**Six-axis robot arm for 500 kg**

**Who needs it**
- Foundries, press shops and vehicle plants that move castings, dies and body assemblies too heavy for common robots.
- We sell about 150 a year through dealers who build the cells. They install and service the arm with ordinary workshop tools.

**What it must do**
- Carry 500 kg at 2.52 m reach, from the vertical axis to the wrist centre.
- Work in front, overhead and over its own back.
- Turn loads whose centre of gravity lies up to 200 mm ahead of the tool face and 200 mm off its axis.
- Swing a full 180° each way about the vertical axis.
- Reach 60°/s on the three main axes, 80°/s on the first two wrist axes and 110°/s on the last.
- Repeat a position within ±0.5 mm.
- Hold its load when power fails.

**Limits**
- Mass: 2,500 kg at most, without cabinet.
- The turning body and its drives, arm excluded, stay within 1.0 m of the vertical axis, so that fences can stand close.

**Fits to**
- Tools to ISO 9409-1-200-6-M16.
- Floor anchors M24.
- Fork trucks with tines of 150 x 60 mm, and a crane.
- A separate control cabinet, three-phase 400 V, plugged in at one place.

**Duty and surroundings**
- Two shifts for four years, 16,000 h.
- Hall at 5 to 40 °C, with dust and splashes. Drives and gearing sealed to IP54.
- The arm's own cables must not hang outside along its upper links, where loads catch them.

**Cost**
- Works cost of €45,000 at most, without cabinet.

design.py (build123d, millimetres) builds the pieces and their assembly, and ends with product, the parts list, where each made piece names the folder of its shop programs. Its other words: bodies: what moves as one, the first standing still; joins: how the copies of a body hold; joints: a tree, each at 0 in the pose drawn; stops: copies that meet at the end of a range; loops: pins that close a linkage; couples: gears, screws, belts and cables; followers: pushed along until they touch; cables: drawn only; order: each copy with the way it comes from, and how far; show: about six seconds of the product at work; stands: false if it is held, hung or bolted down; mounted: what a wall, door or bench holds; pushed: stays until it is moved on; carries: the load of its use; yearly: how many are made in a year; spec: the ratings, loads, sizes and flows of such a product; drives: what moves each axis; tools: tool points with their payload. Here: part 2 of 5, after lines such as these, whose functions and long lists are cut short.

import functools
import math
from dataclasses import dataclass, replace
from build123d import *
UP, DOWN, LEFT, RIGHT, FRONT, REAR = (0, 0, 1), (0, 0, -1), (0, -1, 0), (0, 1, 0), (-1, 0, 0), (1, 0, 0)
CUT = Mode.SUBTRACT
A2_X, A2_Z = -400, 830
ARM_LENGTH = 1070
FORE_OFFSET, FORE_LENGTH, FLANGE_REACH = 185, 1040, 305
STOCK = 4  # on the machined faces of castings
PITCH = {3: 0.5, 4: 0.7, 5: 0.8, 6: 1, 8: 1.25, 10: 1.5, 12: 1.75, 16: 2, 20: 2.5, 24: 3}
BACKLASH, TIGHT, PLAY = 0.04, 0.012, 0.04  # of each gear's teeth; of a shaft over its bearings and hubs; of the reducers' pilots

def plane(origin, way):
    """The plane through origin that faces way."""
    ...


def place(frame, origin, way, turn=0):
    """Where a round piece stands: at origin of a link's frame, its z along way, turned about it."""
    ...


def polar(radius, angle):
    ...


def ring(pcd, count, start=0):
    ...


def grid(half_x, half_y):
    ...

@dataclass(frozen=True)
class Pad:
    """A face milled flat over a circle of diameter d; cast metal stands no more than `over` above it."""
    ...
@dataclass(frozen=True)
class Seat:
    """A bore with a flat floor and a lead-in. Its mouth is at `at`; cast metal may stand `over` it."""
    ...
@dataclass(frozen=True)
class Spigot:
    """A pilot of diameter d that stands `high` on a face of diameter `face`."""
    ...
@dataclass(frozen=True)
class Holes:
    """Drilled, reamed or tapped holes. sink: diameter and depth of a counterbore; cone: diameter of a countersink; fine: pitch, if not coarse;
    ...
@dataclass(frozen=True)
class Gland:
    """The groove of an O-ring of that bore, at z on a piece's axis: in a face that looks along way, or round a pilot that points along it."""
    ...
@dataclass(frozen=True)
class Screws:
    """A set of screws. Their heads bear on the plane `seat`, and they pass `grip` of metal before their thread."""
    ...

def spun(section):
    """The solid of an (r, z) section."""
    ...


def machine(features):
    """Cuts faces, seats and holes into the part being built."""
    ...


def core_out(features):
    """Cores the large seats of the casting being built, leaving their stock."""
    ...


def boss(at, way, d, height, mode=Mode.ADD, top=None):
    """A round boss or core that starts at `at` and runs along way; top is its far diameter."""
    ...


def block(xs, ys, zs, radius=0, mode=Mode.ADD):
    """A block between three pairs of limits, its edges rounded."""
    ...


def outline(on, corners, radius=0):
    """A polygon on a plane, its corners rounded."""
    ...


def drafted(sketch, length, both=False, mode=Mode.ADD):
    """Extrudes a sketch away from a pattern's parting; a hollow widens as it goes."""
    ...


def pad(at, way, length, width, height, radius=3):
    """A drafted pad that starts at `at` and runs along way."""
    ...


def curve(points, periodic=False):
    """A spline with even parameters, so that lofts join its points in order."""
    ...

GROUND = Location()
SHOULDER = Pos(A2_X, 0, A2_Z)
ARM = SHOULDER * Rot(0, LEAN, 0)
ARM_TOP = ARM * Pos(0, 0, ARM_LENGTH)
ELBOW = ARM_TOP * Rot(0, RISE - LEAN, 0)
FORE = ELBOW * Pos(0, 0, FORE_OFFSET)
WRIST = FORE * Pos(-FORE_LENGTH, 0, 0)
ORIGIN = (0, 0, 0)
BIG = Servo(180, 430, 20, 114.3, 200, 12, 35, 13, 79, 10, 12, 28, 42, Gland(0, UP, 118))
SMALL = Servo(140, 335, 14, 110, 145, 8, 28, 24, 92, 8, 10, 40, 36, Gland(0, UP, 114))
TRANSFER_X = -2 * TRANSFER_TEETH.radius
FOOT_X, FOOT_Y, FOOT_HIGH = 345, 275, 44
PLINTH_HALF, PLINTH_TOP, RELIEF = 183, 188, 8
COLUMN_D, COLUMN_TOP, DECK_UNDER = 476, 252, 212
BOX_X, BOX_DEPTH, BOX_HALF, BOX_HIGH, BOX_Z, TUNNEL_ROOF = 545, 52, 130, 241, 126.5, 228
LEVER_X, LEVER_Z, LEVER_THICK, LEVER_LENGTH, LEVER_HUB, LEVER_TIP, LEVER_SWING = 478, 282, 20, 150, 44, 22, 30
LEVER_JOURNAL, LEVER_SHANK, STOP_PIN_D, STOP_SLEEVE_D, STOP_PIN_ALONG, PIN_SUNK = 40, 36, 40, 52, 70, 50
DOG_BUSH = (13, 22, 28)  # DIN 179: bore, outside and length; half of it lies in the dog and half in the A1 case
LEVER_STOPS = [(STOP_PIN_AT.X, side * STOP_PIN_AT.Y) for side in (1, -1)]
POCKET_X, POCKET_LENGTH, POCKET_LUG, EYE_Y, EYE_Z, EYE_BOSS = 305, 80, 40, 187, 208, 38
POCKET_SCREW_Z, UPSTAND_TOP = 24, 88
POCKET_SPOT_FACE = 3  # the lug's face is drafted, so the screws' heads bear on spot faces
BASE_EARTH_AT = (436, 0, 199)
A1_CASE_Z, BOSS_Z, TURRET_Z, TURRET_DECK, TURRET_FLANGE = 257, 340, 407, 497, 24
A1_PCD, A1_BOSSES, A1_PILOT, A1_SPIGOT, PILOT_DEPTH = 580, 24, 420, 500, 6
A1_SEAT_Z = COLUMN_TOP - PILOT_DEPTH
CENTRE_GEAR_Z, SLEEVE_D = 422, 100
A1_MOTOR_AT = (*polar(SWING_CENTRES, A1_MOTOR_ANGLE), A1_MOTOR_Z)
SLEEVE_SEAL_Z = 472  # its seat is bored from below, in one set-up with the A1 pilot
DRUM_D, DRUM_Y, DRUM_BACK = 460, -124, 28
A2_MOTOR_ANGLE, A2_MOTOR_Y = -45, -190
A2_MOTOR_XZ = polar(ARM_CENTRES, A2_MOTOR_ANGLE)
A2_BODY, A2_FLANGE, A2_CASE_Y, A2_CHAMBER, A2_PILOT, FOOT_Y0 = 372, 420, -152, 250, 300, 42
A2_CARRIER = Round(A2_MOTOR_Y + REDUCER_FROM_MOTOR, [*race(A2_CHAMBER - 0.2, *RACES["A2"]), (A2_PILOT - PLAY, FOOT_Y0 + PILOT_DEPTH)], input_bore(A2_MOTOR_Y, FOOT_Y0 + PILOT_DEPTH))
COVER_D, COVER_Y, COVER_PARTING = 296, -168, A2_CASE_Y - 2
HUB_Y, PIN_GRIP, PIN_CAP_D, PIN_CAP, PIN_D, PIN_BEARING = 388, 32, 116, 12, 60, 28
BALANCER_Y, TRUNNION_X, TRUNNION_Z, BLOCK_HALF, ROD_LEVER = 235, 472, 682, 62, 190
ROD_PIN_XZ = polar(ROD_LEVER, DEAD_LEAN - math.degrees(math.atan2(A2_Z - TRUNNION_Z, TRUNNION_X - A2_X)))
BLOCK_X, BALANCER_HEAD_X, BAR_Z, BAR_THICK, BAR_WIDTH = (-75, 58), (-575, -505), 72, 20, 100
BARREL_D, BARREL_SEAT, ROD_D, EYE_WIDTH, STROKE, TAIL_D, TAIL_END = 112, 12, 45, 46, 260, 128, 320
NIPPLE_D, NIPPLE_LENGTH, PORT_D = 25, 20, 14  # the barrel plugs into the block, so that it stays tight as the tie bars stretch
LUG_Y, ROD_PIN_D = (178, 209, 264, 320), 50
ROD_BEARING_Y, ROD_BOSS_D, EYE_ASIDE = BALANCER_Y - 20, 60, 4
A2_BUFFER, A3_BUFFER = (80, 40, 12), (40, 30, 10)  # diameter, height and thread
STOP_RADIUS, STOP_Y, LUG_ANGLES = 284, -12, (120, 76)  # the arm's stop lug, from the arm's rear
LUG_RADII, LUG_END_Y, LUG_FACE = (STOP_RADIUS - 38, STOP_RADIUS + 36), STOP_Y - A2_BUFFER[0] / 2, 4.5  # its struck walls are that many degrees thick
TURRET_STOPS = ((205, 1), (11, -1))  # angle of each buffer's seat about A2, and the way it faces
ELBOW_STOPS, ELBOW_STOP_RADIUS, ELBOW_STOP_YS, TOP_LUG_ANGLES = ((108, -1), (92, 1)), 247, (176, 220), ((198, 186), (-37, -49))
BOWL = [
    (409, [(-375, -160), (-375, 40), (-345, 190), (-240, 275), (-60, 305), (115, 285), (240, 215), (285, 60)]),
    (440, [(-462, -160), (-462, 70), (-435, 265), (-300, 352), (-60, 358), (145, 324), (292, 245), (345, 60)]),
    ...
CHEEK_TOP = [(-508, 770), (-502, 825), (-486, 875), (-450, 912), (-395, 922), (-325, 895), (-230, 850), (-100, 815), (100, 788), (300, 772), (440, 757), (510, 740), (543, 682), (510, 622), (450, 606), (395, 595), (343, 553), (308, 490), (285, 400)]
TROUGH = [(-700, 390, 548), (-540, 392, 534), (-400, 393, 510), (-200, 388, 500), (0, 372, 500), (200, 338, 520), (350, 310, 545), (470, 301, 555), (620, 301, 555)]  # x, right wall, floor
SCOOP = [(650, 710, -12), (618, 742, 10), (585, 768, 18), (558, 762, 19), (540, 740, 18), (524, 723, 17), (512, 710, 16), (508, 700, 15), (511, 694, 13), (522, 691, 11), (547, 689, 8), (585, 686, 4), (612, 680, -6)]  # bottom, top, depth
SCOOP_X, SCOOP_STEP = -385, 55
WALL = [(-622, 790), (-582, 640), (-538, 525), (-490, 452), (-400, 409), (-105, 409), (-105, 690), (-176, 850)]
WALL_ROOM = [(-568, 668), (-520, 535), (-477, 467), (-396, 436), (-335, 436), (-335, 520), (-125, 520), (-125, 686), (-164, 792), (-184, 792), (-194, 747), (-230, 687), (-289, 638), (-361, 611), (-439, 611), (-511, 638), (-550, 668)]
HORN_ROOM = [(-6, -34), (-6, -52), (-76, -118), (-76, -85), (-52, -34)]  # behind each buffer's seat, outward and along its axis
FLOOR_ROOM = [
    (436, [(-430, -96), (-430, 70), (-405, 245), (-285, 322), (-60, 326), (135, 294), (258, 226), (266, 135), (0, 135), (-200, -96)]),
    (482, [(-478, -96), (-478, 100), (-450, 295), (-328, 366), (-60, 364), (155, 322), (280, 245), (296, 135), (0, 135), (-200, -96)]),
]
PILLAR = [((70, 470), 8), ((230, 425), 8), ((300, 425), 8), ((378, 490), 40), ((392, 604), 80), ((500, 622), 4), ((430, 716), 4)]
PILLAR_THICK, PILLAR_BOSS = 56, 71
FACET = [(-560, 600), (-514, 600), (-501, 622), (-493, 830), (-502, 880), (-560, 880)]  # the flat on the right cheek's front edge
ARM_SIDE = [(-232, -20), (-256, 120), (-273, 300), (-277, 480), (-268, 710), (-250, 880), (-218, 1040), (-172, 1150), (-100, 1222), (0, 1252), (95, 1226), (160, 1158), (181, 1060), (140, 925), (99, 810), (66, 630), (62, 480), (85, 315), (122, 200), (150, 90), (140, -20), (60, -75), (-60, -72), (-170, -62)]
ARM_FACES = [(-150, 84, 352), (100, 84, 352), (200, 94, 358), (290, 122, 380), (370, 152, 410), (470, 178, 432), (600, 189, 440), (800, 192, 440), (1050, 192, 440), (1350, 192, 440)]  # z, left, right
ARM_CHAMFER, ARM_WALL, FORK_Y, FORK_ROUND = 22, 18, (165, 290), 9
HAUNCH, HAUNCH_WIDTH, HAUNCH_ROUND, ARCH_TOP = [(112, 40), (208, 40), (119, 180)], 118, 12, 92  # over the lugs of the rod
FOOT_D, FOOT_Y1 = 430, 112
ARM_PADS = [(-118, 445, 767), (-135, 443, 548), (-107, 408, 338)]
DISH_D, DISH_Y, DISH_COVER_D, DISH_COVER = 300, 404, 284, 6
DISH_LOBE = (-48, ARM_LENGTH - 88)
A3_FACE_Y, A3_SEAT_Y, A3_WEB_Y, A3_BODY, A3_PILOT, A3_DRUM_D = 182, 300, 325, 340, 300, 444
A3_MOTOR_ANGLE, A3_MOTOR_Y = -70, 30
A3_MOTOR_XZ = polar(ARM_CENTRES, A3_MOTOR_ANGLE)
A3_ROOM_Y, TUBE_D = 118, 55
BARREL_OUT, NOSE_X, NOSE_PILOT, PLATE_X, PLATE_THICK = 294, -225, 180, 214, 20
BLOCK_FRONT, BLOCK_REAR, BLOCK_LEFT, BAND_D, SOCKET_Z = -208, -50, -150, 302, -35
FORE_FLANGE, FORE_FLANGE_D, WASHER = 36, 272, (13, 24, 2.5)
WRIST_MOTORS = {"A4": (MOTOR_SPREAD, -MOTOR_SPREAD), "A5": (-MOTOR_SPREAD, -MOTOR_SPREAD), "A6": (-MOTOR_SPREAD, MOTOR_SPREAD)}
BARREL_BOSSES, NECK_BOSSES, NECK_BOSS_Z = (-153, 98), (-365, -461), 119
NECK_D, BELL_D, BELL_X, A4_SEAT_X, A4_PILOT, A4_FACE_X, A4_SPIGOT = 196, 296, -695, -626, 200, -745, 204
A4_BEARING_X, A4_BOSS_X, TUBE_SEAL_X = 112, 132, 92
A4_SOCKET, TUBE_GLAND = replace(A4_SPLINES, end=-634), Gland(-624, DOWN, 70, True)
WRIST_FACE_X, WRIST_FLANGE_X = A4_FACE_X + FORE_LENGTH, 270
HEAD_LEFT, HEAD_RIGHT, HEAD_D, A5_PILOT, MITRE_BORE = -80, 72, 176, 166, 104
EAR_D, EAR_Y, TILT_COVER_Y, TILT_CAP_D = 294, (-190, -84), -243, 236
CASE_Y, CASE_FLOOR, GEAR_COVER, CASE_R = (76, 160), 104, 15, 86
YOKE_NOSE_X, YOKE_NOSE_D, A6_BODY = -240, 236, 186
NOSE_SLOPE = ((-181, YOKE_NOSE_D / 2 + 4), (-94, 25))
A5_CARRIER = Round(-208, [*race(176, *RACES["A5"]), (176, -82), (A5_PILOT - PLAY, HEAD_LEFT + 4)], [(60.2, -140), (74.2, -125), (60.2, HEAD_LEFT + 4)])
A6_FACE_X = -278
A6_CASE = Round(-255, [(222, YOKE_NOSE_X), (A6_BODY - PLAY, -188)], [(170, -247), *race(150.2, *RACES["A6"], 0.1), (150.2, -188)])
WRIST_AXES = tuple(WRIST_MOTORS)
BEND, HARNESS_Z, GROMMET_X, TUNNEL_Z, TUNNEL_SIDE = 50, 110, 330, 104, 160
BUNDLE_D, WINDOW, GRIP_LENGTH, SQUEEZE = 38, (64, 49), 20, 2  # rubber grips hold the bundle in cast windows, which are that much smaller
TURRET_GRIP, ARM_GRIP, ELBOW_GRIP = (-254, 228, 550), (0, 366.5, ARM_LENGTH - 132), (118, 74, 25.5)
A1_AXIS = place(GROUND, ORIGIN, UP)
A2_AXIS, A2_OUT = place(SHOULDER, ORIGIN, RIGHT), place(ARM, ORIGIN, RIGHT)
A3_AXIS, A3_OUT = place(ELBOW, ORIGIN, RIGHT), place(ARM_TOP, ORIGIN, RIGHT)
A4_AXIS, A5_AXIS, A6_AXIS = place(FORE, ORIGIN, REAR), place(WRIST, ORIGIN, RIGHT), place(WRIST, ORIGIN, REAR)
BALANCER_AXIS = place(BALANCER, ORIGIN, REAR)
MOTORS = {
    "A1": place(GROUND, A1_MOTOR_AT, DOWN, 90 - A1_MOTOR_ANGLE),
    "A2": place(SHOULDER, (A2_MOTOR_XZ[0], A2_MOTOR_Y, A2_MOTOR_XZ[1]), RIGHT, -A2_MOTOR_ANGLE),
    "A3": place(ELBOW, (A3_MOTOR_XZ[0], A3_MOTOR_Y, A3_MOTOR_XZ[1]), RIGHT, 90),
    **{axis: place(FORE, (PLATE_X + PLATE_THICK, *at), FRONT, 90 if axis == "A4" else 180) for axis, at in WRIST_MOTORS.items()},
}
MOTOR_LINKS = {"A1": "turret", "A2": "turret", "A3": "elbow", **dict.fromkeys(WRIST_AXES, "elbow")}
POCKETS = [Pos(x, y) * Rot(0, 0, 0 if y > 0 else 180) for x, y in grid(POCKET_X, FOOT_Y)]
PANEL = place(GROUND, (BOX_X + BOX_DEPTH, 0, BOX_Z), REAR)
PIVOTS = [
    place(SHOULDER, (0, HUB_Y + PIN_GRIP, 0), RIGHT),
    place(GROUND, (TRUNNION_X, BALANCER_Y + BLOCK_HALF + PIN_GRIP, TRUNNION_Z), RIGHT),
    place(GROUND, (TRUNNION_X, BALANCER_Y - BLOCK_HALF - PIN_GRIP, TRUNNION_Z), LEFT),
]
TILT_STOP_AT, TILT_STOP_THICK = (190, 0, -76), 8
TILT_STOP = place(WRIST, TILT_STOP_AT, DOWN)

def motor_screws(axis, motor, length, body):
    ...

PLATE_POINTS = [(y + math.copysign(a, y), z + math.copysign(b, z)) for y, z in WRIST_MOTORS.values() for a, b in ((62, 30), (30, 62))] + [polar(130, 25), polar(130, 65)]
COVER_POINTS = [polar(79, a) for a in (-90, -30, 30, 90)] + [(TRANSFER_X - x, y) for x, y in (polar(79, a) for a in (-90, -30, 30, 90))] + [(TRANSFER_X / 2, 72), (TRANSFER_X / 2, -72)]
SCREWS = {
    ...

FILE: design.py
    "Dish screw": Screws(6, 16, DISH_COVER, place(ARM_TOP, (0, DISH_Y, 0), RIGHT), ring(264, 6), "lower arm", "ISO10642"),
    "A3 motor screw": motor_screws("A3", BIG, 40, "elbow"),
    "Plate screw": Screws(8, 25, 11, place(FORE, (PLATE_X + 11, 0, 0), REAR), PLATE_POINTS, "elbow"),
    **{f"{axis} motor screw": motor_screws(axis, SMALL, 25, "elbow") for axis in WRIST_MOTORS},
    "Retainer screw": Screws(5, 10, 1.2, place(FORE, (A4_BOSS_X + 1.2, 0, 0), REAR), ring(121, 3, 45), "elbow"),
    "Forearm screw": Screws(12, 60, FORE_FLANGE + WASHER[2], place(FORE, (NOSE_X - FORE_FLANGE - WASHER[2], 0, 0), FRONT), ring(240, 12, 15), "elbow"),
    "A4 carrier screw": Screws(12, 120, 98, place(FORE, (A4_SEAT_X - 98, 0, 0), FRONT), ring(150, 16), "elbow"),
    "Wrist screw": Screws(12, 30, 12, place(WRIST, (WRIST_FACE_X - 12, 0, 0), FRONT), [at for lead in (-15, 0, 15) for at in ring(234, 4, lead)], "wrist"),
    "Tilt stop screw": Screws(5, 16, TILT_STOP_THICK, TILT_STOP * Pos(0, 0, TILT_STOP_THICK), [(-20, 0), (20, 0)], "wrist", "ISO10642"),
    "Sleeve screw": Screws(6, 16, 5, place(WRIST, (WRIST_FACE_X - 7, 0, 0), REAR), ring(118, 4, 45), "wrist"),
    "Trunnion screw": Screws(8, 40, 27, place(WRIST, (0, HEAD_RIGHT + 27, 0), RIGHT), ring(76, 6, 30), "wrist"),
    "A5 case screw": Screws(10, 35, 17, place(WRIST, (0, -177, 0), LEFT), ring(236, 12), "yoke"),
    "A5 carrier screw": Screws(12, 140, 121, place(WRIST, (0, A5_CARRIER.end - 121, 0), LEFT), ring(138, 16, 11.25), "wrist"),
    "Tilt cover screw": Screws(6, 16, 5, place(WRIST, (0, EAR_Y[0] - 5, 0), LEFT), ring(276, 8, 22.5), "yoke"),
    "Transfer sleeve screw": Screws(8, 40, 27, place(WRIST, (TRANSFER_X, HEAD_RIGHT + 27, 0), RIGHT), ring(76, 6, 30), "yoke"),
    "Gear cover screw": Screws(5, 25, GEAR_COVER, place(WRIST, (0, CASE_Y[1] + GEAR_COVER, 0), RIGHT), COVER_POINTS, "yoke", "ISO10642"),
    "A6 case screw": Screws(8, 30, 15, place(WRIST, (A6_CASE.start, 0, 0), FRONT), ring(204, 16, 11.25), "yoke"),
    "Flange screw": Screws(10, 30, 15, place(WRIST, (A6_FACE_X - 15, 0, 0), FRONT), ring(158, 12), "flange"),
}
SHARED = {"Pocket screw": [f"Pocket {k} screw" for k in (1, 2, 3, 4)], "Pivot screw": [f"Pivot {k} screw" for k in (1, 2, 3)], "Bar screw": ["Bar 1 screw", "Bar 2 screw"],
          "Large motor screw": [f"A{k} motor screw" for k in (1, 2, 3)], "Small motor screw": [f"A{k} motor screw" for k in (4, 5, 6)]}
SCREW_PIECES = {**SHARED, **{name: [name] for name in SCREWS if not any(name in sets for sets in SHARED.values())}}


def clear(name, frame, sunk=0, depth=None):
    return SCREWS[name].clear(frame, name + "s", sunk, depth)


def tapped(name, frame, through=None):
    return SCREWS[name].tapped(frame, name + "s", through)


def counter_holes(screws, frame, d, depth, name, side):
    """Blind reamed holes in the joint that a set of screws closes: in the piece that they are tapped into (side 1), or that they pass (-1)."""
    holes = screws.holes(frame, -screws.grip, d, depth, name, kind="ream", through=False)
    return replace(holes, way=tuple(side * c + 0.0 for c in holes.way))


# ---------------------------------------------------------------- dowels and mastering seats
DOWEL_D, DOWEL_LENGTH = 8, 16
# A pilot centres each joint, or on the motor plate a round dowel. The dowel that clocks it is a diamond pin, whose two lands stand across the line to that centre.
DOWEL_HEAD, DOWEL_LAND, DOWEL_WAIST = 7.9, 1, 5.6
DOWEL_SHANK = DOWEL_D + 0.024  # p6: it is tight in every H7 hole, so its lands can't turn
# The dowels that clock each reducer's rings and locate the motor plate. Set of screws: the piece that its dowels are driven into, their side of the joint, and where they stand
DOWELS = {
    "Base screw": ("A1 carrier", 1, [polar(175, 11.25)]), "Turret screw": ("A1 case", -1, [polar(280, 0)]),
    "A2 case screw": ("A2 case", -1, [polar(198, 90)]), "A2 carrier screw": ("A2 carrier", -1, [polar(90, 9)]),
    "A3 case screw": ("A3 case", -1, [polar(190, 11.25)]), "A3 carrier screw": ("A3 carrier", 1, [polar(80, 9)]),
    "A4 carrier screw": ("A4 carrier", -1, [polar(80, 11.25)]), "Wrist screw": ("A4 case", 1, [polar(117, 135)]),
    "A5 case screw": ("A5 case", -1, [polar(118, 15)]), "A5 carrier screw": ("A5 carrier", -1, [polar(61, 0)]),
    "A6 case screw": ("A6 case", -1, [polar(102, 0)]), "Flange screw": ("A6 carrier", 1, [polar(79, 15)]),
    "Forearm screw": ("Elbow housing", 1, [polar(120, 0)]), "Plate screw": ("Elbow housing", 1, [polar(128, 45), polar(130, -90)]),
}
# A two-pin gauge enters a pair of reamed seats, one on each side of a joint, when that axis stands at 0. Axis: its place, the seats' angle, and each piece's radius and z
MASTERS = {
    "A1": (A1_AXIS, -90, {"Base": (COLUMN_D / 2, 236), "A1 case": (258, 280)}),
    "A2": (A2_AXIS, 210, {"Turret": (DRUM_D / 2, -10), "Lower arm": (FOOT_D / 2, 62)}),
    "A3": (A3_AXIS, -20, {"Elbow housing": (A3_DRUM_D / 2, 165), "Lower arm": (A3_DRUM_D / 2, 205)}),
    "A4": (A4_AXIS, 90, {"Forearm": (BELL_D / 2 + 5, -678), "A4 case": (130, -708)}),
    "A5": (A5_AXIS, -90, {"Wrist body": (HEAD_D / 2, -62), "Wrist yoke": (EAR_D / 2, -96)}),
    "A6": (A6_AXIS, -90, {"Wrist yoke": (YOKE_NOSE_D / 2 + 5, -204), "Tool flange": (125, -290)}),
}


def dowelled(name, frame, side):
    return counter_holes(replace(SCREWS[name], points=DOWELS[name][2]), frame, DOWEL_D, DOWEL_LENGTH / 2 + 1, "Dowel hole", side)


def bush_seats(frame, side, room=0):
    return counter_holes(SCREWS["Dog screw"], frame, DOG_BUSH[1] + room, DOG_BUSH[2] / 2 + 0.5, "Seats of the shear bushes", side)


def radial(frame, axis, angle, radius, z):
    """A point on a cylinder about an axis, and the way outward there, for the piece at frame."""
    at = Plane(frame.inverse() * axis * Rot(0, 0, angle) * Pos(radius, 0, z))
    return [tuple(round(c, 6) + 0.0 for c in v) for v in (at.origin, at.x_dir)]


def mastering(piece, frame):
    seats = [radial(frame, axis, angle, *pieces[piece]) for axis, angle, pieces in MASTERS.values() if piece in pieces]
    return [Holes([at], way, 6, 6, "Mastering seat", "ream", through=False, jig=True) for at, way in seats]


# ---------------------------------------------------------------- closing the grease rooms
def port(at, way, wall):
    return Holes([tuple(at)], tuple(way), 12, wall, "Grease port", "tap", fine=1.5)


SLOPE_TOP, SLOPE_FOOT = (Vector(x, -20, z) for x, z in NOSE_SLOPE)
SLOPE_PORT = tuple((SLOPE_TOP + SLOPE_FOOT) / 2), tuple((SLOPE_FOOT - SLOPE_TOP).cross(Vector(RIGHT)).normalized())
TILT_PORT = ((0, -222, -TILT_CAP_D / 2 - 6), DOWN)
# piece: its frame, its body, and its ports. Every room has an inlet and an outlet.
PORTS = {
    "Turret": (GROUND, "turret", [port((x, y, TURRET_DECK), UP, 29) for x, y in ((-40, -190), (160, 40))]),
    "A1 case": (A1_AXIS, "turret", [port(*radial(GROUND, GROUND, 90, 258, 281), 49)]),
    "Shoulder cover": (SHOULDER, "turret", [port((x, COVER_Y, z), LEFT, 21) for x, z in ring(220, 2, A2_MOTOR_ANGLE + 90)]),
    "Elbow housing": (ELBOW, "elbow", [port((150, 150, FORE_OFFSET + 16), RIGHT, 26), port((150, 0, FORE_OFFSET - BARREL_OUT / 2), DOWN, 22), port((60, 100, -186), DOWN, 37), port((135, 80, -110), REAR, 28)]),
    "A4 case": (A4_AXIS, "wrist", [port(*radial(GROUND, GROUND, angle, 130, -715), 31) for angle in (45, 225)]),
    "Wrist body": (WRIST, "wrist", [port((130, 0, 68), UP, 16), port((0, 15, -72), DOWN, 22)]),
    "Tilt cover": (WRIST, "yoke", [replace(port(*TILT_PORT, 14), over=1)]),
    "Wrist yoke": (WRIST, "yoke", [port((TRANSFER_X / 2, 120, -CASE_R), DOWN, 27), port((0, 125, CASE_R), UP, 14), *[port((*at[:2], side * at[2]), (*way[:2], side * way[2]), 15) for at, way in [SLOPE_PORT] for side in (1, -1)]]),
}
# part: its axis, its body, and its O-rings.
# The motor plate, both wrist covers and the bearing sleeves lie in liquid gasket, which isn't drawn
GLANDS = {
    **{f"{axis} motor": (at, MOTOR_LINKS[axis], [(SMALL if axis in WRIST_AXES else BIG).gland]) for axis, at in MOTORS.items()},
    "A1 case": (A1_AXIS, "turret", [Gland(TURRET_Z, UP, 510)]),
    "A1 carrier": (A1_AXIS, "base", [Gland(A1_SEAT_Z, DOWN, 200)]),
    "A2 case": (A2_AXIS, "turret", [Gland(A2_CASE_Y, DOWN, 254)]),
    "A2 carrier": (A2_AXIS, "lower arm", [Gland(A2_CARRIER.end, UP, 288)]),
    "A3 case": (A3_AXIS, "elbow", [Gland(A3_FACE_Y, DOWN, 346)]),
    "A4 case": (A4_AXIS, "wrist", [Gland(A4_FACE_X, DOWN, 208)]),
    "A4 carrier": (A4_AXIS, "elbow", [Gland(A4_SEAT_X, UP, bore) for bore in (114, 176)]),
    "A4 tube": (A4_AXIS, "A4 input", [TUBE_GLAND]),
    "A5 case": (A5_AXIS, "yoke", [Gland(-148, UP, 210, True)]),
    "A5 carrier": (A5_AXIS, "wrist", [Gland(A5_CARRIER.end, UP, 154)]),
    "A6 case": (A6_AXIS, "yoke", [Gland(YOKE_NOSE_X + 12, UP, 181, True)]),
    "A6 carrier": (A6_AXIS, "flange", [Gland(A6_FACE_X, DOWN, 114)]),
    "Balancer barrel": (BALANCER_AXIS, "balancer", [Gland(BLOCK_X[0] + BARREL_SEAT + NIPPLE_LENGTH / 2, UP, 20, True)]),
    "Accumulator": (BALANCER_AXIS * Pos(0, 0, BLOCK_X[1]), "balancer", [Gland(0, DOWN, 30)]),
}


def ports(piece):
    return PORTS[piece][2] if piece in PORTS else []


def glands(part):
    return GLANDS[part][2] if part in GLANDS else []


# ================================================================ castings
# The pattern maker's small fillets in inside corners aren't drawn
BASE_CUTS = [
    Pad(ORIGIN, DOWN, 900, "Feet"),
    Pad((0, 0, DECK_UNDER), DOWN, 390, "Seat of the screw heads"),
    Pad((0, 0, COLUMN_TOP), UP, COLUMN_D + 10, "Top of the column"),
    Seat((0, 0, COLUMN_TOP), UP, A1_PILOT, PILOT_DEPTH, "Pilot of the A1 carrier"),
    Seat((0, 0, A1_SEAT_Z), UP, SLEEVE_D, 44, "Bore of the cable sleeve"),
    clear("Base screw", GROUND),
    dowelled("Base screw", GROUND, -1),
    *mastering("Base", GROUND),
    Holes([(*at, 0) for at in grid(305, 215) + grid(224, 232)], DOWN, 26, FOOT_HIGH, "Anchor holes for M24"),
    Holes([(x, y, 0) for x, y in grid(178, 252)[::2]], DOWN, 16, 25, "Dowel holes", "ream", through=False, jig=True),
    Pad((LEVER_X - 30, 0, LEVER_Z), UP, 270, "Seat of the stop lever"),
    Holes([(LEVER_X + x, y, LEVER_Z) for x, y in LEVER_STOPS], UP, STOP_PIN_D, PIN_SUNK, "Stop pins", "ream", through=False, jig=True),
    Holes([(LEVER_X, 0, LEVER_Z)], UP, LEVER_SHANK, LEVER_Z - TUNNEL_ROOF, "Lever pin", "ream"),
    *[Pad((x, y, UPSTAND_TOP / 2), RIGHT if y > 0 else LEFT, 120, "Seat of a fork pocket") for x, y in grid(POCKET_X, FOOT_Y)],
    *[tapped(f"Pocket {k} screw", GROUND) for k in (1, 2, 3, 4)],
    Pad((BOX_X, 0, BOX_Z), REAR, 420, "Seat of the connector box"),
    tapped("Box screw", GROUND),
    Holes([BASE_EARTH_AT], REAR, 8, 15, "Earth stud", "tap", through=False),
]


@functools.cache
def base_casting():
    nose = [(-FOOT_X, RELIEF), (FOOT_X, RELIEF), (FOOT_X, 134), (FOOT_X - 32, PLINTH_TOP + 2), (32 - FOOT_X, PLINTH_TOP + 2), (-FOOT_X, 134)]
    tunnel = [(200, RELIEF + 2), (BOX_X - 10, RELIEF + 2), (BOX_X - 10, LEVER_Z - 3), (424, LEVER_Z - 3), (412, 230), (200, 200)]
    with BuildPart() as part:
        block((-PLINTH_HALF, PLINTH_HALF), (3 - FOOT_Y, FOOT_Y - 3), (RELIEF - 2, PLINTH_TOP), 10)
        extrude(outline(plane((0, PLINTH_HALF, 0), LEFT), nose, 6), 2 * PLINTH_HALF, dir=LEFT)
        for x, y in grid(250, 212):
            block((x - 95, x + 95), (y - 61, y + 61), (-STOCK, FOOT_HIGH), 3)
        for x, y in grid(POCKET_X, FOOT_Y):
            side = math.copysign(1, y)
            block((x - 44, x + 38) if x > 0 else (x - 38, x + 44), sorted((y - 35 * side, y - 3 * side)), (FOOT_HIGH - 10, UPSTAND_TOP), 2)
            block((x - 35, x + 35), sorted((y - 6 * side, y + STOCK * side)), (3, UPSTAND_TOP - 3))
        boss((0, 0, PLINTH_TOP - 20), UP, COLUMN_D, COLUMN_TOP + STOCK - PLINTH_TOP + 20)
        boss((0, 0, PLINTH_TOP - 4), UP, COLUMN_D + 44, 26, top=COLUMN_D - 8)
        extrude(outline(plane((0, 102, 0), LEFT), tunnel, 8), 204, dir=LEFT)
        block((BOX_X - 26, BOX_X + STOCK), (-108, 108), (RELIEF, BOX_HIGH + 4))
        block((LEVER_X - 48, LEVER_X + 36), (-84, 84), (LEVER_Z - 20, LEVER_Z + STOCK), 2)
        for x, y in LEVER_STOPS:
            boss((LEVER_X + x, y, 200), UP, 2 * STOP_PIN_D, LEVER_Z + STOCK - 200)
        # The hollow, open to the floor, and the cable tunnel
        boss((0, 0, -10), UP, 436, DECK_UNDER - STOCK + 10, CUT)
        block((-145, 145), (-250, 250), (-40, PLINTH_TOP - 22), 20, CUT)
        block((22 - FOOT_X, FOOT_X - 22), (-148, 148), (-40, 138), 20, CUT)
        block((49 - FOOT_X, FOOT_X - 49), (-156, 156), (-40, PLINTH_TOP - 19), 20, CUT)
        block((100, BOX_X + 40), (-TUNNEL_SIDE / 2, TUNNEL_SIDE / 2), (TUNNEL_Z - TUNNEL_SIDE / 2, TUNNEL_Z + TUNNEL_SIDE / 2), 14, CUT)
        block((BASE_EARTH_AT[0], BOX_X + 40), (-78, 78), (100, TUNNEL_ROOF), 14, CUT)
        core_out(BASE_CUTS)
    return part.part


def make_base():
    with BuildPart() as part:
        add(base_casting())
        machine(BASE_CUTS)
    return part.part


POCKET_CUTS = [
    Pad((0, 0, UPSTAND_TOP / 2), LEFT, 130, "Seat on the foot"),
    replace(clear("Pocket 1 screw", POCKETS[0]), at=[(x, 0, POCKET_SCREW_Z) for x, _ in SCREWS["Pocket 1 screw"].points], way=LEFT),
    *[Pad((x, POCKET_LUG, POCKET_SCREW_Z), RIGHT, 28, "Spot face of a screw") for x, _ in SCREWS["Pocket 1 screw"].points],
    Pad((0, EYE_Y, EYE_Z), UP, 64, "Seat of the eye bolt"),
    Holes([(0, EYE_Y, EYE_Z)], UP, 24, EYE_BOSS, "Eye bolt", "tap"),
]


@functools.cache
def pocket_casting():
    lug_face = POCKET_LUG + POCKET_SPOT_FACE
    frame = [(-STOCK, 6), (lug_face, 6), (lug_face, 50), (62, 62), (236, 75), (250, 89), (250, 190), (236, 204), (44, 212), (8, UPSTAND_TOP), (-STOCK, UPSTAND_TOP - 2)]
    window = [(42, 79), (234, 92), (234, 187), (66, 195)]
    with BuildPart() as part:
        drafted(outline(plane(ORIGIN, REAR), frame, 4), POCKET_LENGTH / 2, both=True)
        drafted(outline(plane(ORIGIN, REAR), window, 10), POCKET_LENGTH / 2 + 1, both=True, mode=CUT)
        with Locations((0, EYE_Y, EYE_Z)):
            add(spun([(0, -EYE_BOSS), (28, 1 - EYE_BOSS), (28, STOCK - 1), (0, STOCK)]))
    return part.part


def make_fork_pocket():
    with BuildPart() as part:
        add(pocket_casting())
        machine(POCKET_CUTS)
    return part.part


BOX_CUTS = [Pad(ORIGIN, UP, 400, "Seat of the panel"), Pad((0, 0, -BOX_DEPTH), DOWN, 400, "Seat on the base"), clear("Box screw", PANEL, BOX_DEPTH - 24), tapped("Panel screw", PANEL)]


@functools.cache
def box_casting():
    with BuildPart() as part:
        pad((0, 0, -BOX_DEPTH - STOCK), UP, 2 * BOX_HALF + 3, BOX_HIGH + 3, BOX_DEPTH + 2 * STOCK, 10)
        for z, width, high in ((-BOX_DEPTH - STOCK, 156, BOX_HIGH - 28), (12 - BOX_DEPTH, 2 * BOX_HALF - 28, 176)):
            with BuildSketch(Plane.XY.offset(z)) as room:
                RectangleRounded(width, high, 12)
            drafted(room.sketch, STOCK - z, mode=CUT)
    return part.part


def make_connector_box():
    with BuildPart() as part:
        add(box_casting())
        machine(BOX_CUTS)
    return part.part


DOG = Pos(-300, 0, BOSS_Z)
DOG_CUTS = [Pad(ORIGIN, UP, 260, "Seat on the case"), clear("Dog screw", DOG, 9), bush_seats(DOG, -1)]


@functools.cache
def dog_casting():
    with BuildPart() as part:
        with BuildSketch(plane((0, 0, STOCK), DOWN)) as foot:
            Polygon((-72, -28), (10, -98), (70, -98), (70, 98), (10, 98), (-72, 28), align=None)
            with Locations((-DOG.position.X, 0)):
                Circle(261, mode=CUT)
        drafted(foot.sketch, 33 + STOCK)
        pad((-47, 0, -30), DOWN, 46, 49, 70, 8)
        fillet(part.faces().sort_by(Axis.Z)[0].edges(), 5)
    return part.part


def make_stop_dog():
    with BuildPart() as part:
        add(dog_casting())
        machine(DOG_CUTS)
    return part.part


def stop_seat(centre, radius, angle, facing):
    """The seat of a buffer beside a level axis; its x points outward and its z faces the arm's lug."""
    out, along = polar(1, angle), polar(1, angle - 90 * facing)
    return Plane(Vector(centre) + Vector(out[0], 0, out[1]) * radius, (out[0], 0, out[1]), (along[0], 0, along[1]))


def horn(seat, half, length, width, root=80):
    """The cast wedge behind a buffer's seat."""
    side = Plane(seat.origin, seat.x_dir, -seat.y_dir)
    extrude(outline(side, [(half, 0), (half, -0.7 * half), (-root, -length), (-root, 0)], 3), width / 2, both=True)


def lug(centre, inner, outer, angles, width, mode=Mode.ADD):
    """A sector that meets the buffers, or its hollow; it runs to the left from centre."""
    first, last = angles
    with BuildSketch(plane(centre, LEFT)) as sector:
        with BuildLine():
            arcs = [CenterArc((0, 0), radius, last, first - last) for radius in (inner, outer)]
            Line(arcs[0] @ 0, arcs[1] @ 0)
            Line(arcs[0] @ 1, arcs[1] @ 1)
        make_face()
        if mode is CUT:
            fillet(sector.vertices(), 8)
    extrude(sector.sketch, width, dir=LEFT, mode=mode)


def stub(at, high):
    """An upright boss for the dress pack, with a flared foot."""
    with BuildSketch(Plane(at, REAR, LEFT)) as section:
        Polygon((0, -11), (34, -11), (34, -7), (19, 2), (17, high), (0, high), align=None)
        fillet(section.vertices().filter_by(lambda v: 18 < v.X < 20), 10)
        fillet(section.vertices().filter_by(lambda v: v.X > 1 and v.Y > high - 1), 3)
    revolve(section.sketch, Axis(at, UP))


def buffer_holes(seats, buffer):
    return [Holes([tuple(seat.origin)], tuple(seat.z_dir), buffer[2], 2 * buffer[2], "Buffer", "tap", through=False) for seat in seats]


A2_BUFFERS = [stop_seat((A2_X, STOP_Y, A2_Z), STOP_RADIUS, *stop) for stop in TURRET_STOPS]
A3_BUFFERS = [stop_seat((0, y, 0), ELBOW_STOP_RADIUS, *stop) for stop in ELBOW_STOPS for y in ELBOW_STOP_YS]
HORN_HALF, WALL_PAD = A2_BUFFER[0] / 2 + 2, (-154, DRUM_Y - 4, 558)


def by_a2(radius, angle, y):
    x, z = polar(radius, angle)
    return A2_X + x, y, A2_Z + z


TURRET_CUTS = [
    Pad((0, 0, TURRET_Z), DOWN, 640, "Seat on the A1 case"),
    Seat((0, 0, TURRET_Z), DOWN, A1_SPIGOT, PILOT_DEPTH, "Pilot of the A1 case"),
    replace(tapped("Turret screw", GROUND), depth=TURRET_FLANGE + 2 * PITCH[16]),
    dowelled("Turret screw", GROUND, 1),
    Pad(A1_MOTOR_AT, UP, 264, "Seat of the A1 motor"),
    Seat(A1_MOTOR_AT, UP, BIG.pilot, 8, "Pilot of the A1 motor"),
    tapped("A1 motor screw", GROUND, 25),
    Pad((0, 0, SLEEVE_SEAL_Z), DOWN, 150, "Face of the sleeve's seal"),
    Seat((0, 0, SLEEVE_SEAL_Z), DOWN, 125, 12, "Seat of the sleeve's seal"),
    *ports("Turret"),
    Pad((A2_X, DRUM_Y, A2_Z), LEFT, A2_FLANGE + 14, "Seat of the A2 case"),
    Seat((A2_X, DRUM_Y, A2_Z), LEFT, A2_BODY, 56, "Bore of the A2 case"),
    tapped("A2 case screw", GROUND),
    dowelled("A2 case screw", GROUND, 1),
    *mastering("Turret", GROUND),
    Holes([by_a2(250, 222, STOP_Y + HORN_HALF)], RIGHT, 20, 24, "Hole in the front horn", "tap", through=False),
    Holes([by_a2(225, 207, DRUM_BACK + 14)], RIGHT, 10, 15, "Hole in the drum's boss", "tap", through=False),
    Holes([(*WALL_PAD[:2], WALL_PAD[2] + z) for z in (-26, 26)], LEFT, 8, 12, "Clamp pad", "tap", through=False),
    *[cut for k, at in enumerate(PIVOTS) for cut in (
        Seat(tuple((at * Pos(0, 0, PIN_CAP)).position), RIGHT if k < 2 else LEFT, PIN_CAP_D, PIN_CAP, "Recess of a pivot pin", 32),
        Seat(tuple(at.position), RIGHT if k < 2 else LEFT, PIN_D, 52, "Bore of a pivot pin"),
        tapped(f"Pivot {k + 1} screw", GROUND))],
    *buffer_holes(A2_BUFFERS, A2_BUFFER),
]


def bowl():
    wires = []
    for z, points in BOWL:
        side = curve([(x, y, z) for x, y in points])
        corner = Vector((side @ 1).X, (side @ 0).Y, z)
        wires.append(Wire([side, Edge.make_line(side @ 1, corner), Edge.make_line(corner, side @ 0)]))
    return Solid.make_loft(wires)


def trough():
    wires, left, cove = [], DRUM_BACK - 8, 55
    for x, right, floor in TROUGH:
        with BuildLine(plane((x, 0, 0), REAR)) as line:
            RadiusArc((left, floor + cove), (left + cove, floor), -cove)
            FilletPolyline((left + cove, floor), (right, floor), (right, 1000), radius=cove)
            Polyline((right, 1000), (-200, 1000), (-200, floor + cove), (left, floor + cove))
        wires.append(line.wire())
    return Solid.make_loft(wires)


def right_side(body, x, z):
    """The y of a body's right side."""
    return max([at.Y for at, _ in body.find_intersection_points(Axis((x, 0, z), RIGHT))], default=220)

def cheek_prism(body):
    """The turret's side outline, drawn in where it meets the right side of the bowl, so that the cheek's edge is round."""
    top = Edge.make_spline([Vector(x, 0, z) for x, z in CHEEK_TOP])
    spots = [(top @ (k / 59), top % (k / 59)) for k in range(60)]
    sides = [right_side(body, at.X + 8 * way.Z, at.Z - 8 * way.X) for at, way in spots]

    def rim(inset, past=0, level=None):
        edge = curve([(at.X + inset * way.Z, level or side + past, at.Z - inset * way.X) for (at, way), side in zip(spots, sides)])
        y = level or 300 + past
        corners = [edge @ 1, (-700, y, 400), (-700, y, 560), (inset - 530, y, 560), edge @ 0]
        return Wire([edge, *[Edge.make_line(a, b) for a, b in zip(corners, corners[1:])]])
    return Solid.make_loft([rim(0, level=DRUM_Y + 10), rim(0, -16), rim(3, -7), rim(9, -1.5), rim(20, 6), rim(22, level=500)], True)


def spoon(body):
    """The shallow scoop in the right side of a body: deepest at its upper front, running out toward the rear."""
    wires = []
    for k, (bottom, top, depth) in enumerate(SCOOP):
        x = SCOOP_X + k * SCOOP_STEP
        shape = [(bottom + (top - bottom) * up, sunk) for up, sunk in ((-0.16, 0), (0.04, 0.5), (0.26, 0.8), (0.5, 0.95), (0.74, 1), (0.94, 0.7), (1.1, 0))]
        floor = curve([(x, right_side(body, x, z) + 10 - (depth + 10) * sunk, z) for z, sunk in shape])
        corners = [floor @ 1, (x, 500, shape[-1][0]), (x, 500, shape[0][0]), floor @ 0]
        wires.append(Wire([floor, *[Edge.make_line(a, b) for a, b in zip(corners, corners[1:])]]))
    return Solid.make_loft(wires)


@functools.cache
def turret_casting():
    outer, hollow = bowl(), trough()
    cheek, scoop = cheek_prism(outer), spoon(outer)
    floor = Solid.make_loft([outline(Plane.XY.offset(z), corners, 20).wire() for z, corners in FLOOR_ROOM]) - Solid.make_cylinder(268, 600)
    with BuildPart() as part:
        # The bowl, with the right cheek and its scoop
        add(cheek)
        add(outer, mode=Mode.INTERSECT)
        add(hollow, mode=CUT)
        add(scoop, mode=CUT)
        extrude(outline(plane((0, 480, 0), LEFT), FACET), 100, dir=LEFT, mode=CUT)
        block((-110, 700), (-200, 110), (300, 900), mode=CUT)
        # The left wall with the A2 drum and its ring of bosses
        wall = Solid.extrude(outline(plane((0, DRUM_BACK - 4, 0), LEFT), WALL, 30).face(), (0, DRUM_Y + 6 - DRUM_BACK, 0))
        add(wall.fillet(10, wall.faces().sort_by(Axis.Y)[0].edges()))
        with Locations(plane((A2_X, 0, A2_Z), RIGHT)):
            add(spun([(0, DRUM_Y - STOCK), (A2_FLANGE / 2 + 4, DRUM_Y - STOCK), (A2_FLANGE / 2 + 6, DRUM_Y + 4), (DRUM_D / 2 - 7, DRUM_Y + 4), (DRUM_D / 2, DRUM_Y + 11), (DRUM_D / 2, DRUM_BACK), (0, DRUM_BACK)]))
        with BuildSketch(plane((A2_X, DRUM_BACK - 22, A2_Z), RIGHT)):
            Circle(DRUM_D / 2 + 1)
            with PolarLocations(DRUM_D / 2 - 5, 32):
                Circle(13)
            Circle(DRUM_D / 2 - 20, mode=CUT)
        extrude(amount=28)
        block((A2_X - 100, A2_X + 100), (-200, 100), (A2_Z + DRUM_D / 2 - 4, 1200), mode=CUT)  # the flat it stands on while its flange is faced
        for seat, length in zip(A2_BUFFERS, (190, 150)):
            horn(seat, HORN_HALF, length, 2 * HORN_HALF)
        boss(by_a2(225, 207, DRUM_BACK), RIGHT, 22, 14)
        block((WALL_PAD[0] - 18, WALL_PAD[0] + 18), (WALL_PAD[1], DRUM_Y + 10), (WALL_PAD[2] - 42, WALL_PAD[2] + 42), 3)
        # The deck, the seat of the A1 motor and the left trunnion pillar
        with BuildSketch(Plane.XZ) as deck:
            Polygon((0, TURRET_Z - STOCK), (315, TURRET_Z - STOCK), (315, TURRET_Z + TURRET_FLANGE), (274, TURRET_Z + TURRET_FLANGE), (272, TURRET_DECK), (0, TURRET_DECK), align=None)
            fillet(deck.vertices().filter_by(lambda v: 0 < v.X < 300), 6)
        revolve(axis=Axis.Z)
        block((-10, 32), (-280, -260), (446, 486), 3)
        boss((0, 0, TURRET_DECK - 5), UP, 150, 11)
        boss((*A1_MOTOR_AT[:2], TURRET_DECK - 5), UP, 164, 45)
        with BuildSketch(Plane(MOTORS["A1"]).offset(-STOCK)):
            RectangleRounded(BIG.side + 2, BIG.side + 2, 10)
        extrude(amount=25 + STOCK)
        left = BALANCER_Y - BLOCK_HALF - STOCK
        with BuildSketch(plane((0, left - PILLAR_BOSS + 2, 0), LEFT)) as pillar:
            Polygon(*[corner for corner, _ in PILLAR], align=None)
            for corner, radius in PILLAR:
                fillet(pillar.vertices().sort_by_distance(corner)[0], radius)
        extrude(amount=PILLAR_THICK, dir=RIGHT)
        boss((TRUNNION_X, left, TRUNNION_Z), LEFT, 142, PILLAR_BOSS)
        # The eye that holds the harness
        x, y, z = TURRET_GRIP
        block((x - 14, x + 14), (y - 46, y + 46), (490, z + 40), 6)
        block((x - 40, x + 40), (y - WINDOW[0] / 2, y + WINDOW[0] / 2), (z - WINDOW[1] / 2, z + WINDOW[1] / 2), 12, CUT)
        # Rooms of the A1 gears and of the A2 reducer, the hollows of wall, horns and floor, their core holes and the cable window
        add(floor, mode=CUT)
        for x, y in ((-330, 130), (246, 196)):
            boss((x, y, 470), UP, 60, 80, CUT)
        boss((0, 0, SLEEVE_SEAL_Z - STOCK), DOWN, A1_SPIGOT - 2 * STOCK, 80, CUT)
        boss((0, 0, TURRET_Z), UP, SLEEVE_D + 8, 110, CUT)
        boss((*A1_MOTOR_AT[:2], TURRET_Z + 30), UP, 106, 130, CUT)
        boss((A2_X, DRUM_Y + 52, A2_Z), RIGHT, A2_BODY + 16, 130, CUT)
        extrude(outline(plane((0, DRUM_BACK - 24, 0), LEFT), WALL_ROOM, 6), 106, dir=LEFT, mode=CUT)
        for seat in A2_BUFFERS:
            extrude(outline(Plane((seat.origin.X, -8, seat.origin.Z), seat.x_dir, -seat.y_dir), HORN_ROOM, 5), 30, dir=LEFT, mode=CUT)
        block((-150, -80), (-96, -2), (526, 630), 15, CUT)
        core_out(TURRET_CUTS)
    return part.part


def make_turret():
    with BuildPart() as part:
        add(turret_casting())
        machine(TURRET_CUTS)
    return part.part


SHOULDER_COVER_CUTS = [
    Spigot((0, A2_CASE_Y, 0), RIGHT, A2_CHAMBER - PLAY, 5, 390, "Spigot and seat on the A2 case"),
    Pad((A2_MOTOR_XZ[0], A2_MOTOR_Y, A2_MOTOR_XZ[1]), LEFT, 270, "Seat of the A2 motor"),
    Seat((A2_MOTOR_XZ[0], A2_MOTOR_Y, A2_MOTOR_XZ[1]), LEFT, BIG.pilot, 8, "Pilot of the A2 motor"),
    tapped("A2 motor screw", SHOULDER),
    replace(clear("A2 cover screw", SHOULDER, A2_CASE_Y - 7 - COVER_Y), over=COVER_Y - A2_MOTOR_Y),
    *ports("Shoulder cover"),
]


@functools.cache
def shoulder_cover_casting():
    motor = Plane(SHOULDER.inverse() * MOTORS["A2"])
    rim, spigot, seat = COVER_D / 2, A2_CHAMBER / 2 + STOCK, A2_CASE_Y + STOCK
    with BuildPart() as part:
        with Locations(plane(ORIGIN, RIGHT)):
            add(spun([(0, COVER_Y), (rim - 0.5, COVER_Y), (rim, COVER_PARTING), (rim - 0.2, seat), (spigot, seat), (spigot - 0.5, seat + 5), (0, seat + 5)]))
        with BuildSketch(motor.offset(-STOCK)):
            RectangleRounded(BIG.side + 6, BIG.side + 6, 12)
        with BuildSketch(motor.offset(COVER_PARTING - A2_MOTOR_Y)):
            with Locations((-54, 0)):
                RectangleRounded(BIG.side + 116, BIG.side + 10, 12)
        loft()
        for way in (LEFT, RIGHT):
            boss((A2_MOTOR_XZ[0], COVER_PARTING, A2_MOTOR_XZ[1]), way, 66, 50, CUT, 70)
    return part.part


def make_shoulder_cover():
    with BuildPart() as part:
        add(shoulder_cover_casting())
        machine(SHOULDER_COVER_CUTS)
    return part.part


ARM_CUTS = [
    Pad((0, FOOT_Y0, 0), LEFT, 350, "Face of the foot"),
    Seat((0, FOOT_Y0, 0), LEFT, A2_PILOT, PILOT_DEPTH, "Pilot of the A2 carrier"),
    tapped("A2 carrier screw", ARM),
    dowelled("A2 carrier screw", ARM, 1),
    Pad((0, A3_SEAT_Y - PILOT_DEPTH, ARM_LENGTH), LEFT, A3_PILOT + 20, "Floor of the A3 pocket"),
    Seat((0, A3_SEAT_Y - PILOT_DEPTH, ARM_LENGTH), LEFT, A3_PILOT, PILOT_DEPTH, "Pilot of the A3 carrier"),
    Seat((0, DISH_Y, ARM_LENGTH), RIGHT, DISH_COVER_D + 1, DISH_COVER, "Recess of the dish cover", 2),
    Pad((0, A3_WEB_Y, ARM_LENGTH), RIGHT, 238, "Seat of the screw heads"),
    clear("A3 carrier screw", ARM),
    dowelled("A3 carrier screw", ARM, -1),
    *mastering("Lower arm", ARM),
    tapped("Dish screw", ARM),
    Pad((0, HUB_Y, 0), RIGHT, 160, "Face of the hub"),
    Seat((0, HUB_Y, 0), RIGHT, 90 - TIGHT, PIN_BEARING, "Seat of the shoulder bearing"),
    Pad((ROD_PIN_XZ[0], LUG_Y[3], ROD_PIN_XZ[1]), RIGHT, 74, "Seat of the rod pin"),
    Holes([(ROD_PIN_XZ[0], LUG_Y[3], ROD_PIN_XZ[1])], RIGHT, ROD_PIN_D, LUG_Y[3] - LUG_Y[0], "Rod pin", "ream"),
    Pad((ROD_PIN_XZ[0], ROD_BEARING_Y, ROD_PIN_XZ[1]), RIGHT, ROD_BOSS_D + 6, "Shoulder of the rod bearing"),
    Pad(ARM_PADS[0], RIGHT, 140, "Top clamp pad"),
    *[Holes([(x + side, y, z) for side in (-44, 44)], RIGHT, 8, 12, "Clamp pad", "tap", through=False) for x, y, z in ARM_PADS],
]


def arm_body(wall=0):
    """The lower arm's bowed box with its chamfers, or with `wall` the room inside it."""
    faces = [curve([(0, row[side] + way * wall, row[0]) for row in ARM_FACES]) for side, way in ((1, 1), (2, -1))]
    samples = [[edge.position_at(k / 200) for k in range(201)] for edge in faces]
    rim = curve([(x, 0, z) for x, z in ARM_SIDE], True)

    def loop(inset, side=0, past=0, level=None):
        points = []
        for k in range(2 * len(ARM_SIDE)):
            at, along = rim.geom_adaptor().Value(k / 2), rim.geom_adaptor().DN(k / 2, 1).Normalized()
            x, z = at.X() + along.Z() * (inset + wall), at.Z() - along.X() * (inset + wall)
            low, high = next((a, b) for a, b in zip(samples[side], samples[side][1:]) if b.Z >= z)
            points.append((x, level or low.Y + (high.Y - low.Y) * (z - low.Z) / (high.Z - low.Z) + past, z))
        return Wire([curve(points, True)])

    far = ARM_CHAMFER + 8
    chamfered = Solid.make_loft([loop(far, level=20), loop(far, 0, -8), loop(0, 0, ARM_CHAMFER), loop(0, 1, -ARM_CHAMFER), loop(far, 1, 8), loop(far, level=520)], True)
    between = Face(Wire([faces[0], Edge.make_line(faces[0] @ 1, faces[1] @ 1), faces[1], Edge.make_line(faces[1] @ 0, faces[0] @ 0)]))
    return chamfered & Solid.extrude(between.translate((-400, 0, 0)), (800, 0, 0))


@functools.cache
def arm_casting():
    outer = arm_body()
    cup = plane((0, 0, ARM_LENGTH), RIGHT) * spun([(0, 150), (222, 150), (222, 250), (198, 268), (198, 306), (142, 332), (142, 378), (176, 386), (176, 450), (0, 450)])
    room = (arm_body(ARM_WALL) & Solid.make_box(800, 600, 1200, Plane((-400, 0, 60)))) - cup - Solid.make_cylinder(122, 70, plane((DISH_LOBE[0], DISH_Y - 18, DISH_LOBE[1]), RIGHT))
    channel = Solid.make_loft([outline(plane((0, 0, z), UP), [(x - half - 30, y - 60), (x + half + 30, y - 60), (x + half - 10, y), (x - half + 10, y)], 8).wire() for z, x, half, y in ((330, -105, 50, 120), (450, -108, 66, 180), (600, -104, 70, 198), (740, -92, 70, 200), (850, -70, 70, 198))])
    pin_x, pin_z = ROD_PIN_XZ
    with BuildPart() as fork:
        extrude(outline(plane((0, FORK_Y[1], 0), LEFT), [(-300, -120), (220, -120), (220, 130), (-190, 130), (-215, -4), (-300, -4)], 10), FORK_Y[1] - FORK_Y[0], dir=LEFT)
        fillet(fork.edges().filter_by(Axis.Y, reverse=True), FORK_ROUND)
        block((HAUNCH[0][0], pin_x), FORK_Y, (pin_z, HAUNCH[2][1]), mode=CUT)  # it spares the rear wall
    with BuildPart() as part:
        add(outer)
        add(channel, mode=CUT)
        with Locations(plane((0, 0, ARM_LENGTH), RIGHT)):
            add(spun([(0, A3_FACE_Y + 6), (A3_DRUM_D / 2, A3_FACE_Y + 6), (A3_DRUM_D / 2, 250), (165, 410), (0, 410)]))
        add(room, mode=CUT)
        # The forked foot: a disc for the A2 carrier on the left, a hub on the right, and the lugs of the balancer's rod
        add(fork, mode=CUT)
        boss((0, FOOT_Y0 + 4, 0), RIGHT, FOOT_D, FOOT_Y1 - FOOT_Y0)
        boss((0, FOOT_Y0 - STOCK, 0), RIGHT, 340, 20)
        boss((0, FORK_Y[1] + 20, 0), RIGHT, 200, HUB_Y + STOCK - FORK_Y[1] - 20, top=140)
        for y0, y1, y2 in ((FOOT_Y1, LUG_Y[0], LUG_Y[1]), (LUG_Y[3], LUG_Y[3] - 2, LUG_Y[2])):
            with BuildSketch(plane((0, y1, 0), LEFT)) as rod_lug:
                SlotCenterPoint((pin_x - 45, pin_z), (pin_x, pin_z), 104)
            extrude(amount=y1 - y2)
        # The rear wall thickens down onto both lugs, and arches over the rod's eye
        with BuildSketch(plane((0, LUG_Y[0], 0), LEFT)) as haunch:
            add(rod_lug.sketch_local)
            Polygon(*HAUNCH, align=None)
            fillet([flank.vertices().sort_by(Axis.Y)[0] for flank in haunch.edges().sort_by(Axis.Y)[-2:]], HAUNCH_ROUND)
        extrude(amount=-HAUNCH_WIDTH)
        with BuildSketch(Plane.YZ), Locations(((LUG_Y[1] + LUG_Y[2]) / 2, 0)):
            SlotOverall(2 * ARCH_TOP, LUG_Y[2] - LUG_Y[1], rotation=90)
        extrude(amount=2 * pin_x, mode=CUT)
        block((60, pin_x - 34), (FOOT_Y1 - 10, LUG_Y[0] + 6), (pin_z - 44, pin_z + 44), 5)
        boss((pin_x, LUG_Y[3] - 6, pin_z), RIGHT, 70, 6 + STOCK)
        boss((pin_x, LUG_Y[1], pin_z), RIGHT, ROD_BOSS_D, ROD_BEARING_Y + STOCK - LUG_Y[1])
        # The stop lug over the drum
        lug((0, 136, 0), *LUG_RADII, LUG_ANGLES, 136 - LUG_END_Y)
        # Its hollow, which opens into the arm
        lug((0, 160, 0), LUG_RADII[0] + ARM_WALL, LUG_RADII[1] - ARM_WALL, (LUG_ANGLES[0] - LUG_FACE, LUG_ANGLES[1] + LUG_FACE), 160 - LUG_END_Y - ARM_WALL, CUT)
        # The A3 drum's stop lugs, its pocket and dish, and the three pads
        for first, last in TOP_LUG_ANGLES:
            lug((0, 246, ARM_LENGTH), ELBOW_STOP_RADIUS - 20, ELBOW_STOP_RADIUS + 20, (first, last), 90)
            lug((0, 244, ARM_LENGTH), 210, 240, (first - 1, last + 1), 52)
        block((-222, -200), (315, 345), (1042, 1068), 3)
        with Locations(plane((0, 0, ARM_LENGTH), RIGHT)):
            add(spun([(0, 150), (206, 150), (206, 232), (177, 250), (177, A3_SEAT_Y - PILOT_DEPTH - STOCK), (45, A3_SEAT_Y - PILOT_DEPTH - STOCK), (45, A3_WEB_Y + STOCK), (121, A3_WEB_Y + STOCK), (121, DISH_Y), (DISH_D / 2 - 4, DISH_Y), (DISH_D / 2 + 4, 450), (0, 450)]), mode=CUT)
        boss((DISH_LOBE[0], DISH_Y, DISH_LOBE[1]), RIGHT, 184, 46, CUT, 212)
        for (x, y, z), stock in zip(ARM_PADS, (STOCK, 0, 0)):
            with BuildSketch(plane((x, y + stock, z), RIGHT)):
                SlotOverall(130, 42)
            extrude(amount=-24)
        # The cables' way to the A3 axis, and the pockets of the foot
        block((-WINDOW[0] / 2, WINDOW[0] / 2), (ARM_GRIP[1] - WINDOW[1] / 2, ARM_GRIP[1] + WINDOW[1] / 2), (800, ARM_LENGTH - 100), 12, CUT)
        with Locations(plane(ORIGIN, RIGHT)):
            add(spun([(0, 20), (198, 20), (194, 80), (180, 80), (176, 30), (141, 30), (138, 74), (123, 74), (120, 30), (80, 30), (76, 70), (0, 70)]), mode=CUT)
        block((-204, 52), (FOOT_Y1 - 4, FORK_Y[0] + 20), (-50, 90), 12, CUT)
        block((30, 110), (FOOT_Y1 - 14, 156), (-40, pin_z + 50), 10, CUT)
        block((-204, -68), (FORK_Y[1] - 20, 326), (-46, 90), 10, CUT)
        block((70, 124), (296, 332), (-20, 90), 10, CUT)
        boss((0, FORK_Y[1] - 10, 0), RIGHT, 78, 120, CUT)
        core_out(ARM_CUTS)
    return part.part


def make_lower_arm():
    with BuildPart() as part:
        add(arm_casting())
        machine(ARM_CUTS)
    return part.part


A3_MOTOR_AT = (A3_MOTOR_XZ[0], A3_MOTOR_Y, A3_MOTOR_XZ[1])
SOCKET_POINTS = [(BLOCK_FRONT - 8, y, SOCKET_Z) for y in (-48, 0, 48)]
STOP_BLOCK_Y = ELBOW_STOP_YS[1] + A3_BUFFER[0] / 2 + 1
ELBOW_CUTS = [
    Pad((0, A3_FACE_Y, 0), RIGHT, 420, "Seat of the A3 case"),
    Seat((0, A3_FACE_Y, 0), RIGHT, A3_BODY, 16, "Pilot of the A3 case"),
    tapped("A3 case screw", ELBOW),
    *[dowelled(name, ELBOW, 1) for name in ("A3 case screw", "Forearm screw", "Plate screw")],
    *mastering("Elbow housing", ELBOW),
    Pad((0, A3_ROOM_Y, 0), RIGHT, 96, "Seat of the cable tube"),
    Seat((0, A3_ROOM_Y, 0), RIGHT, TUBE_D, 16, "Bore of the cable tube"),
    Pad(A3_MOTOR_AT, LEFT, 226, "Seat of the A3 motor"),
    Seat(A3_MOTOR_AT, LEFT, BIG.pilot, 8, "Pilot of the A3 motor"),
    tapped("A3 motor screw", ELBOW),
    Pad((NOSE_X, 0, FORE_OFFSET), FRONT, 290, "Seat of the forearm"),
    Seat((NOSE_X, 0, FORE_OFFSET), FRONT, NOSE_PILOT, 12, "Pilot of the forearm"),
    tapped("Forearm screw", ELBOW),
    Holes(SOCKET_POINTS, FRONT, 16, 24, "Tool sockets", "tap"),
    Pad((PLATE_X, 0, FORE_OFFSET), REAR, 404, "Seat of the motor plate"),
    tapped("Plate screw", ELBOW),
    Pad((A4_BOSS_X, 0, FORE_OFFSET), REAR, 144, "Boss of the A4 bearing"),
    Seat((A4_BOSS_X, 0, FORE_OFFSET), REAR, 110 - 2 * TIGHT, A4_BOSS_X - A4_BEARING_X, "Seat of the A4 bearing"),
    Seat((A4_BEARING_X, 0, FORE_OFFSET), REAR, 95, A4_BEARING_X - TUBE_SEAL_X, "Seat of the A4 seal"),
    tapped("Retainer screw", ELBOW),
    *buffer_holes(A3_BUFFERS, A3_BUFFER),
    Holes([(x, STOP_BLOCK_Y, z) for x, z in [polar(ELBOW_STOP_RADIUS, 100)]], RIGHT, 16, 12, "Hole in the stop block", "tap", through=False),
    *ports("Elbow housing"),
    Holes([(x, 0, FORE_OFFSET + 165) for x in BARREL_BOSSES], UP, 12, 18, "Dress pack bosses", "tap", through=False),
]
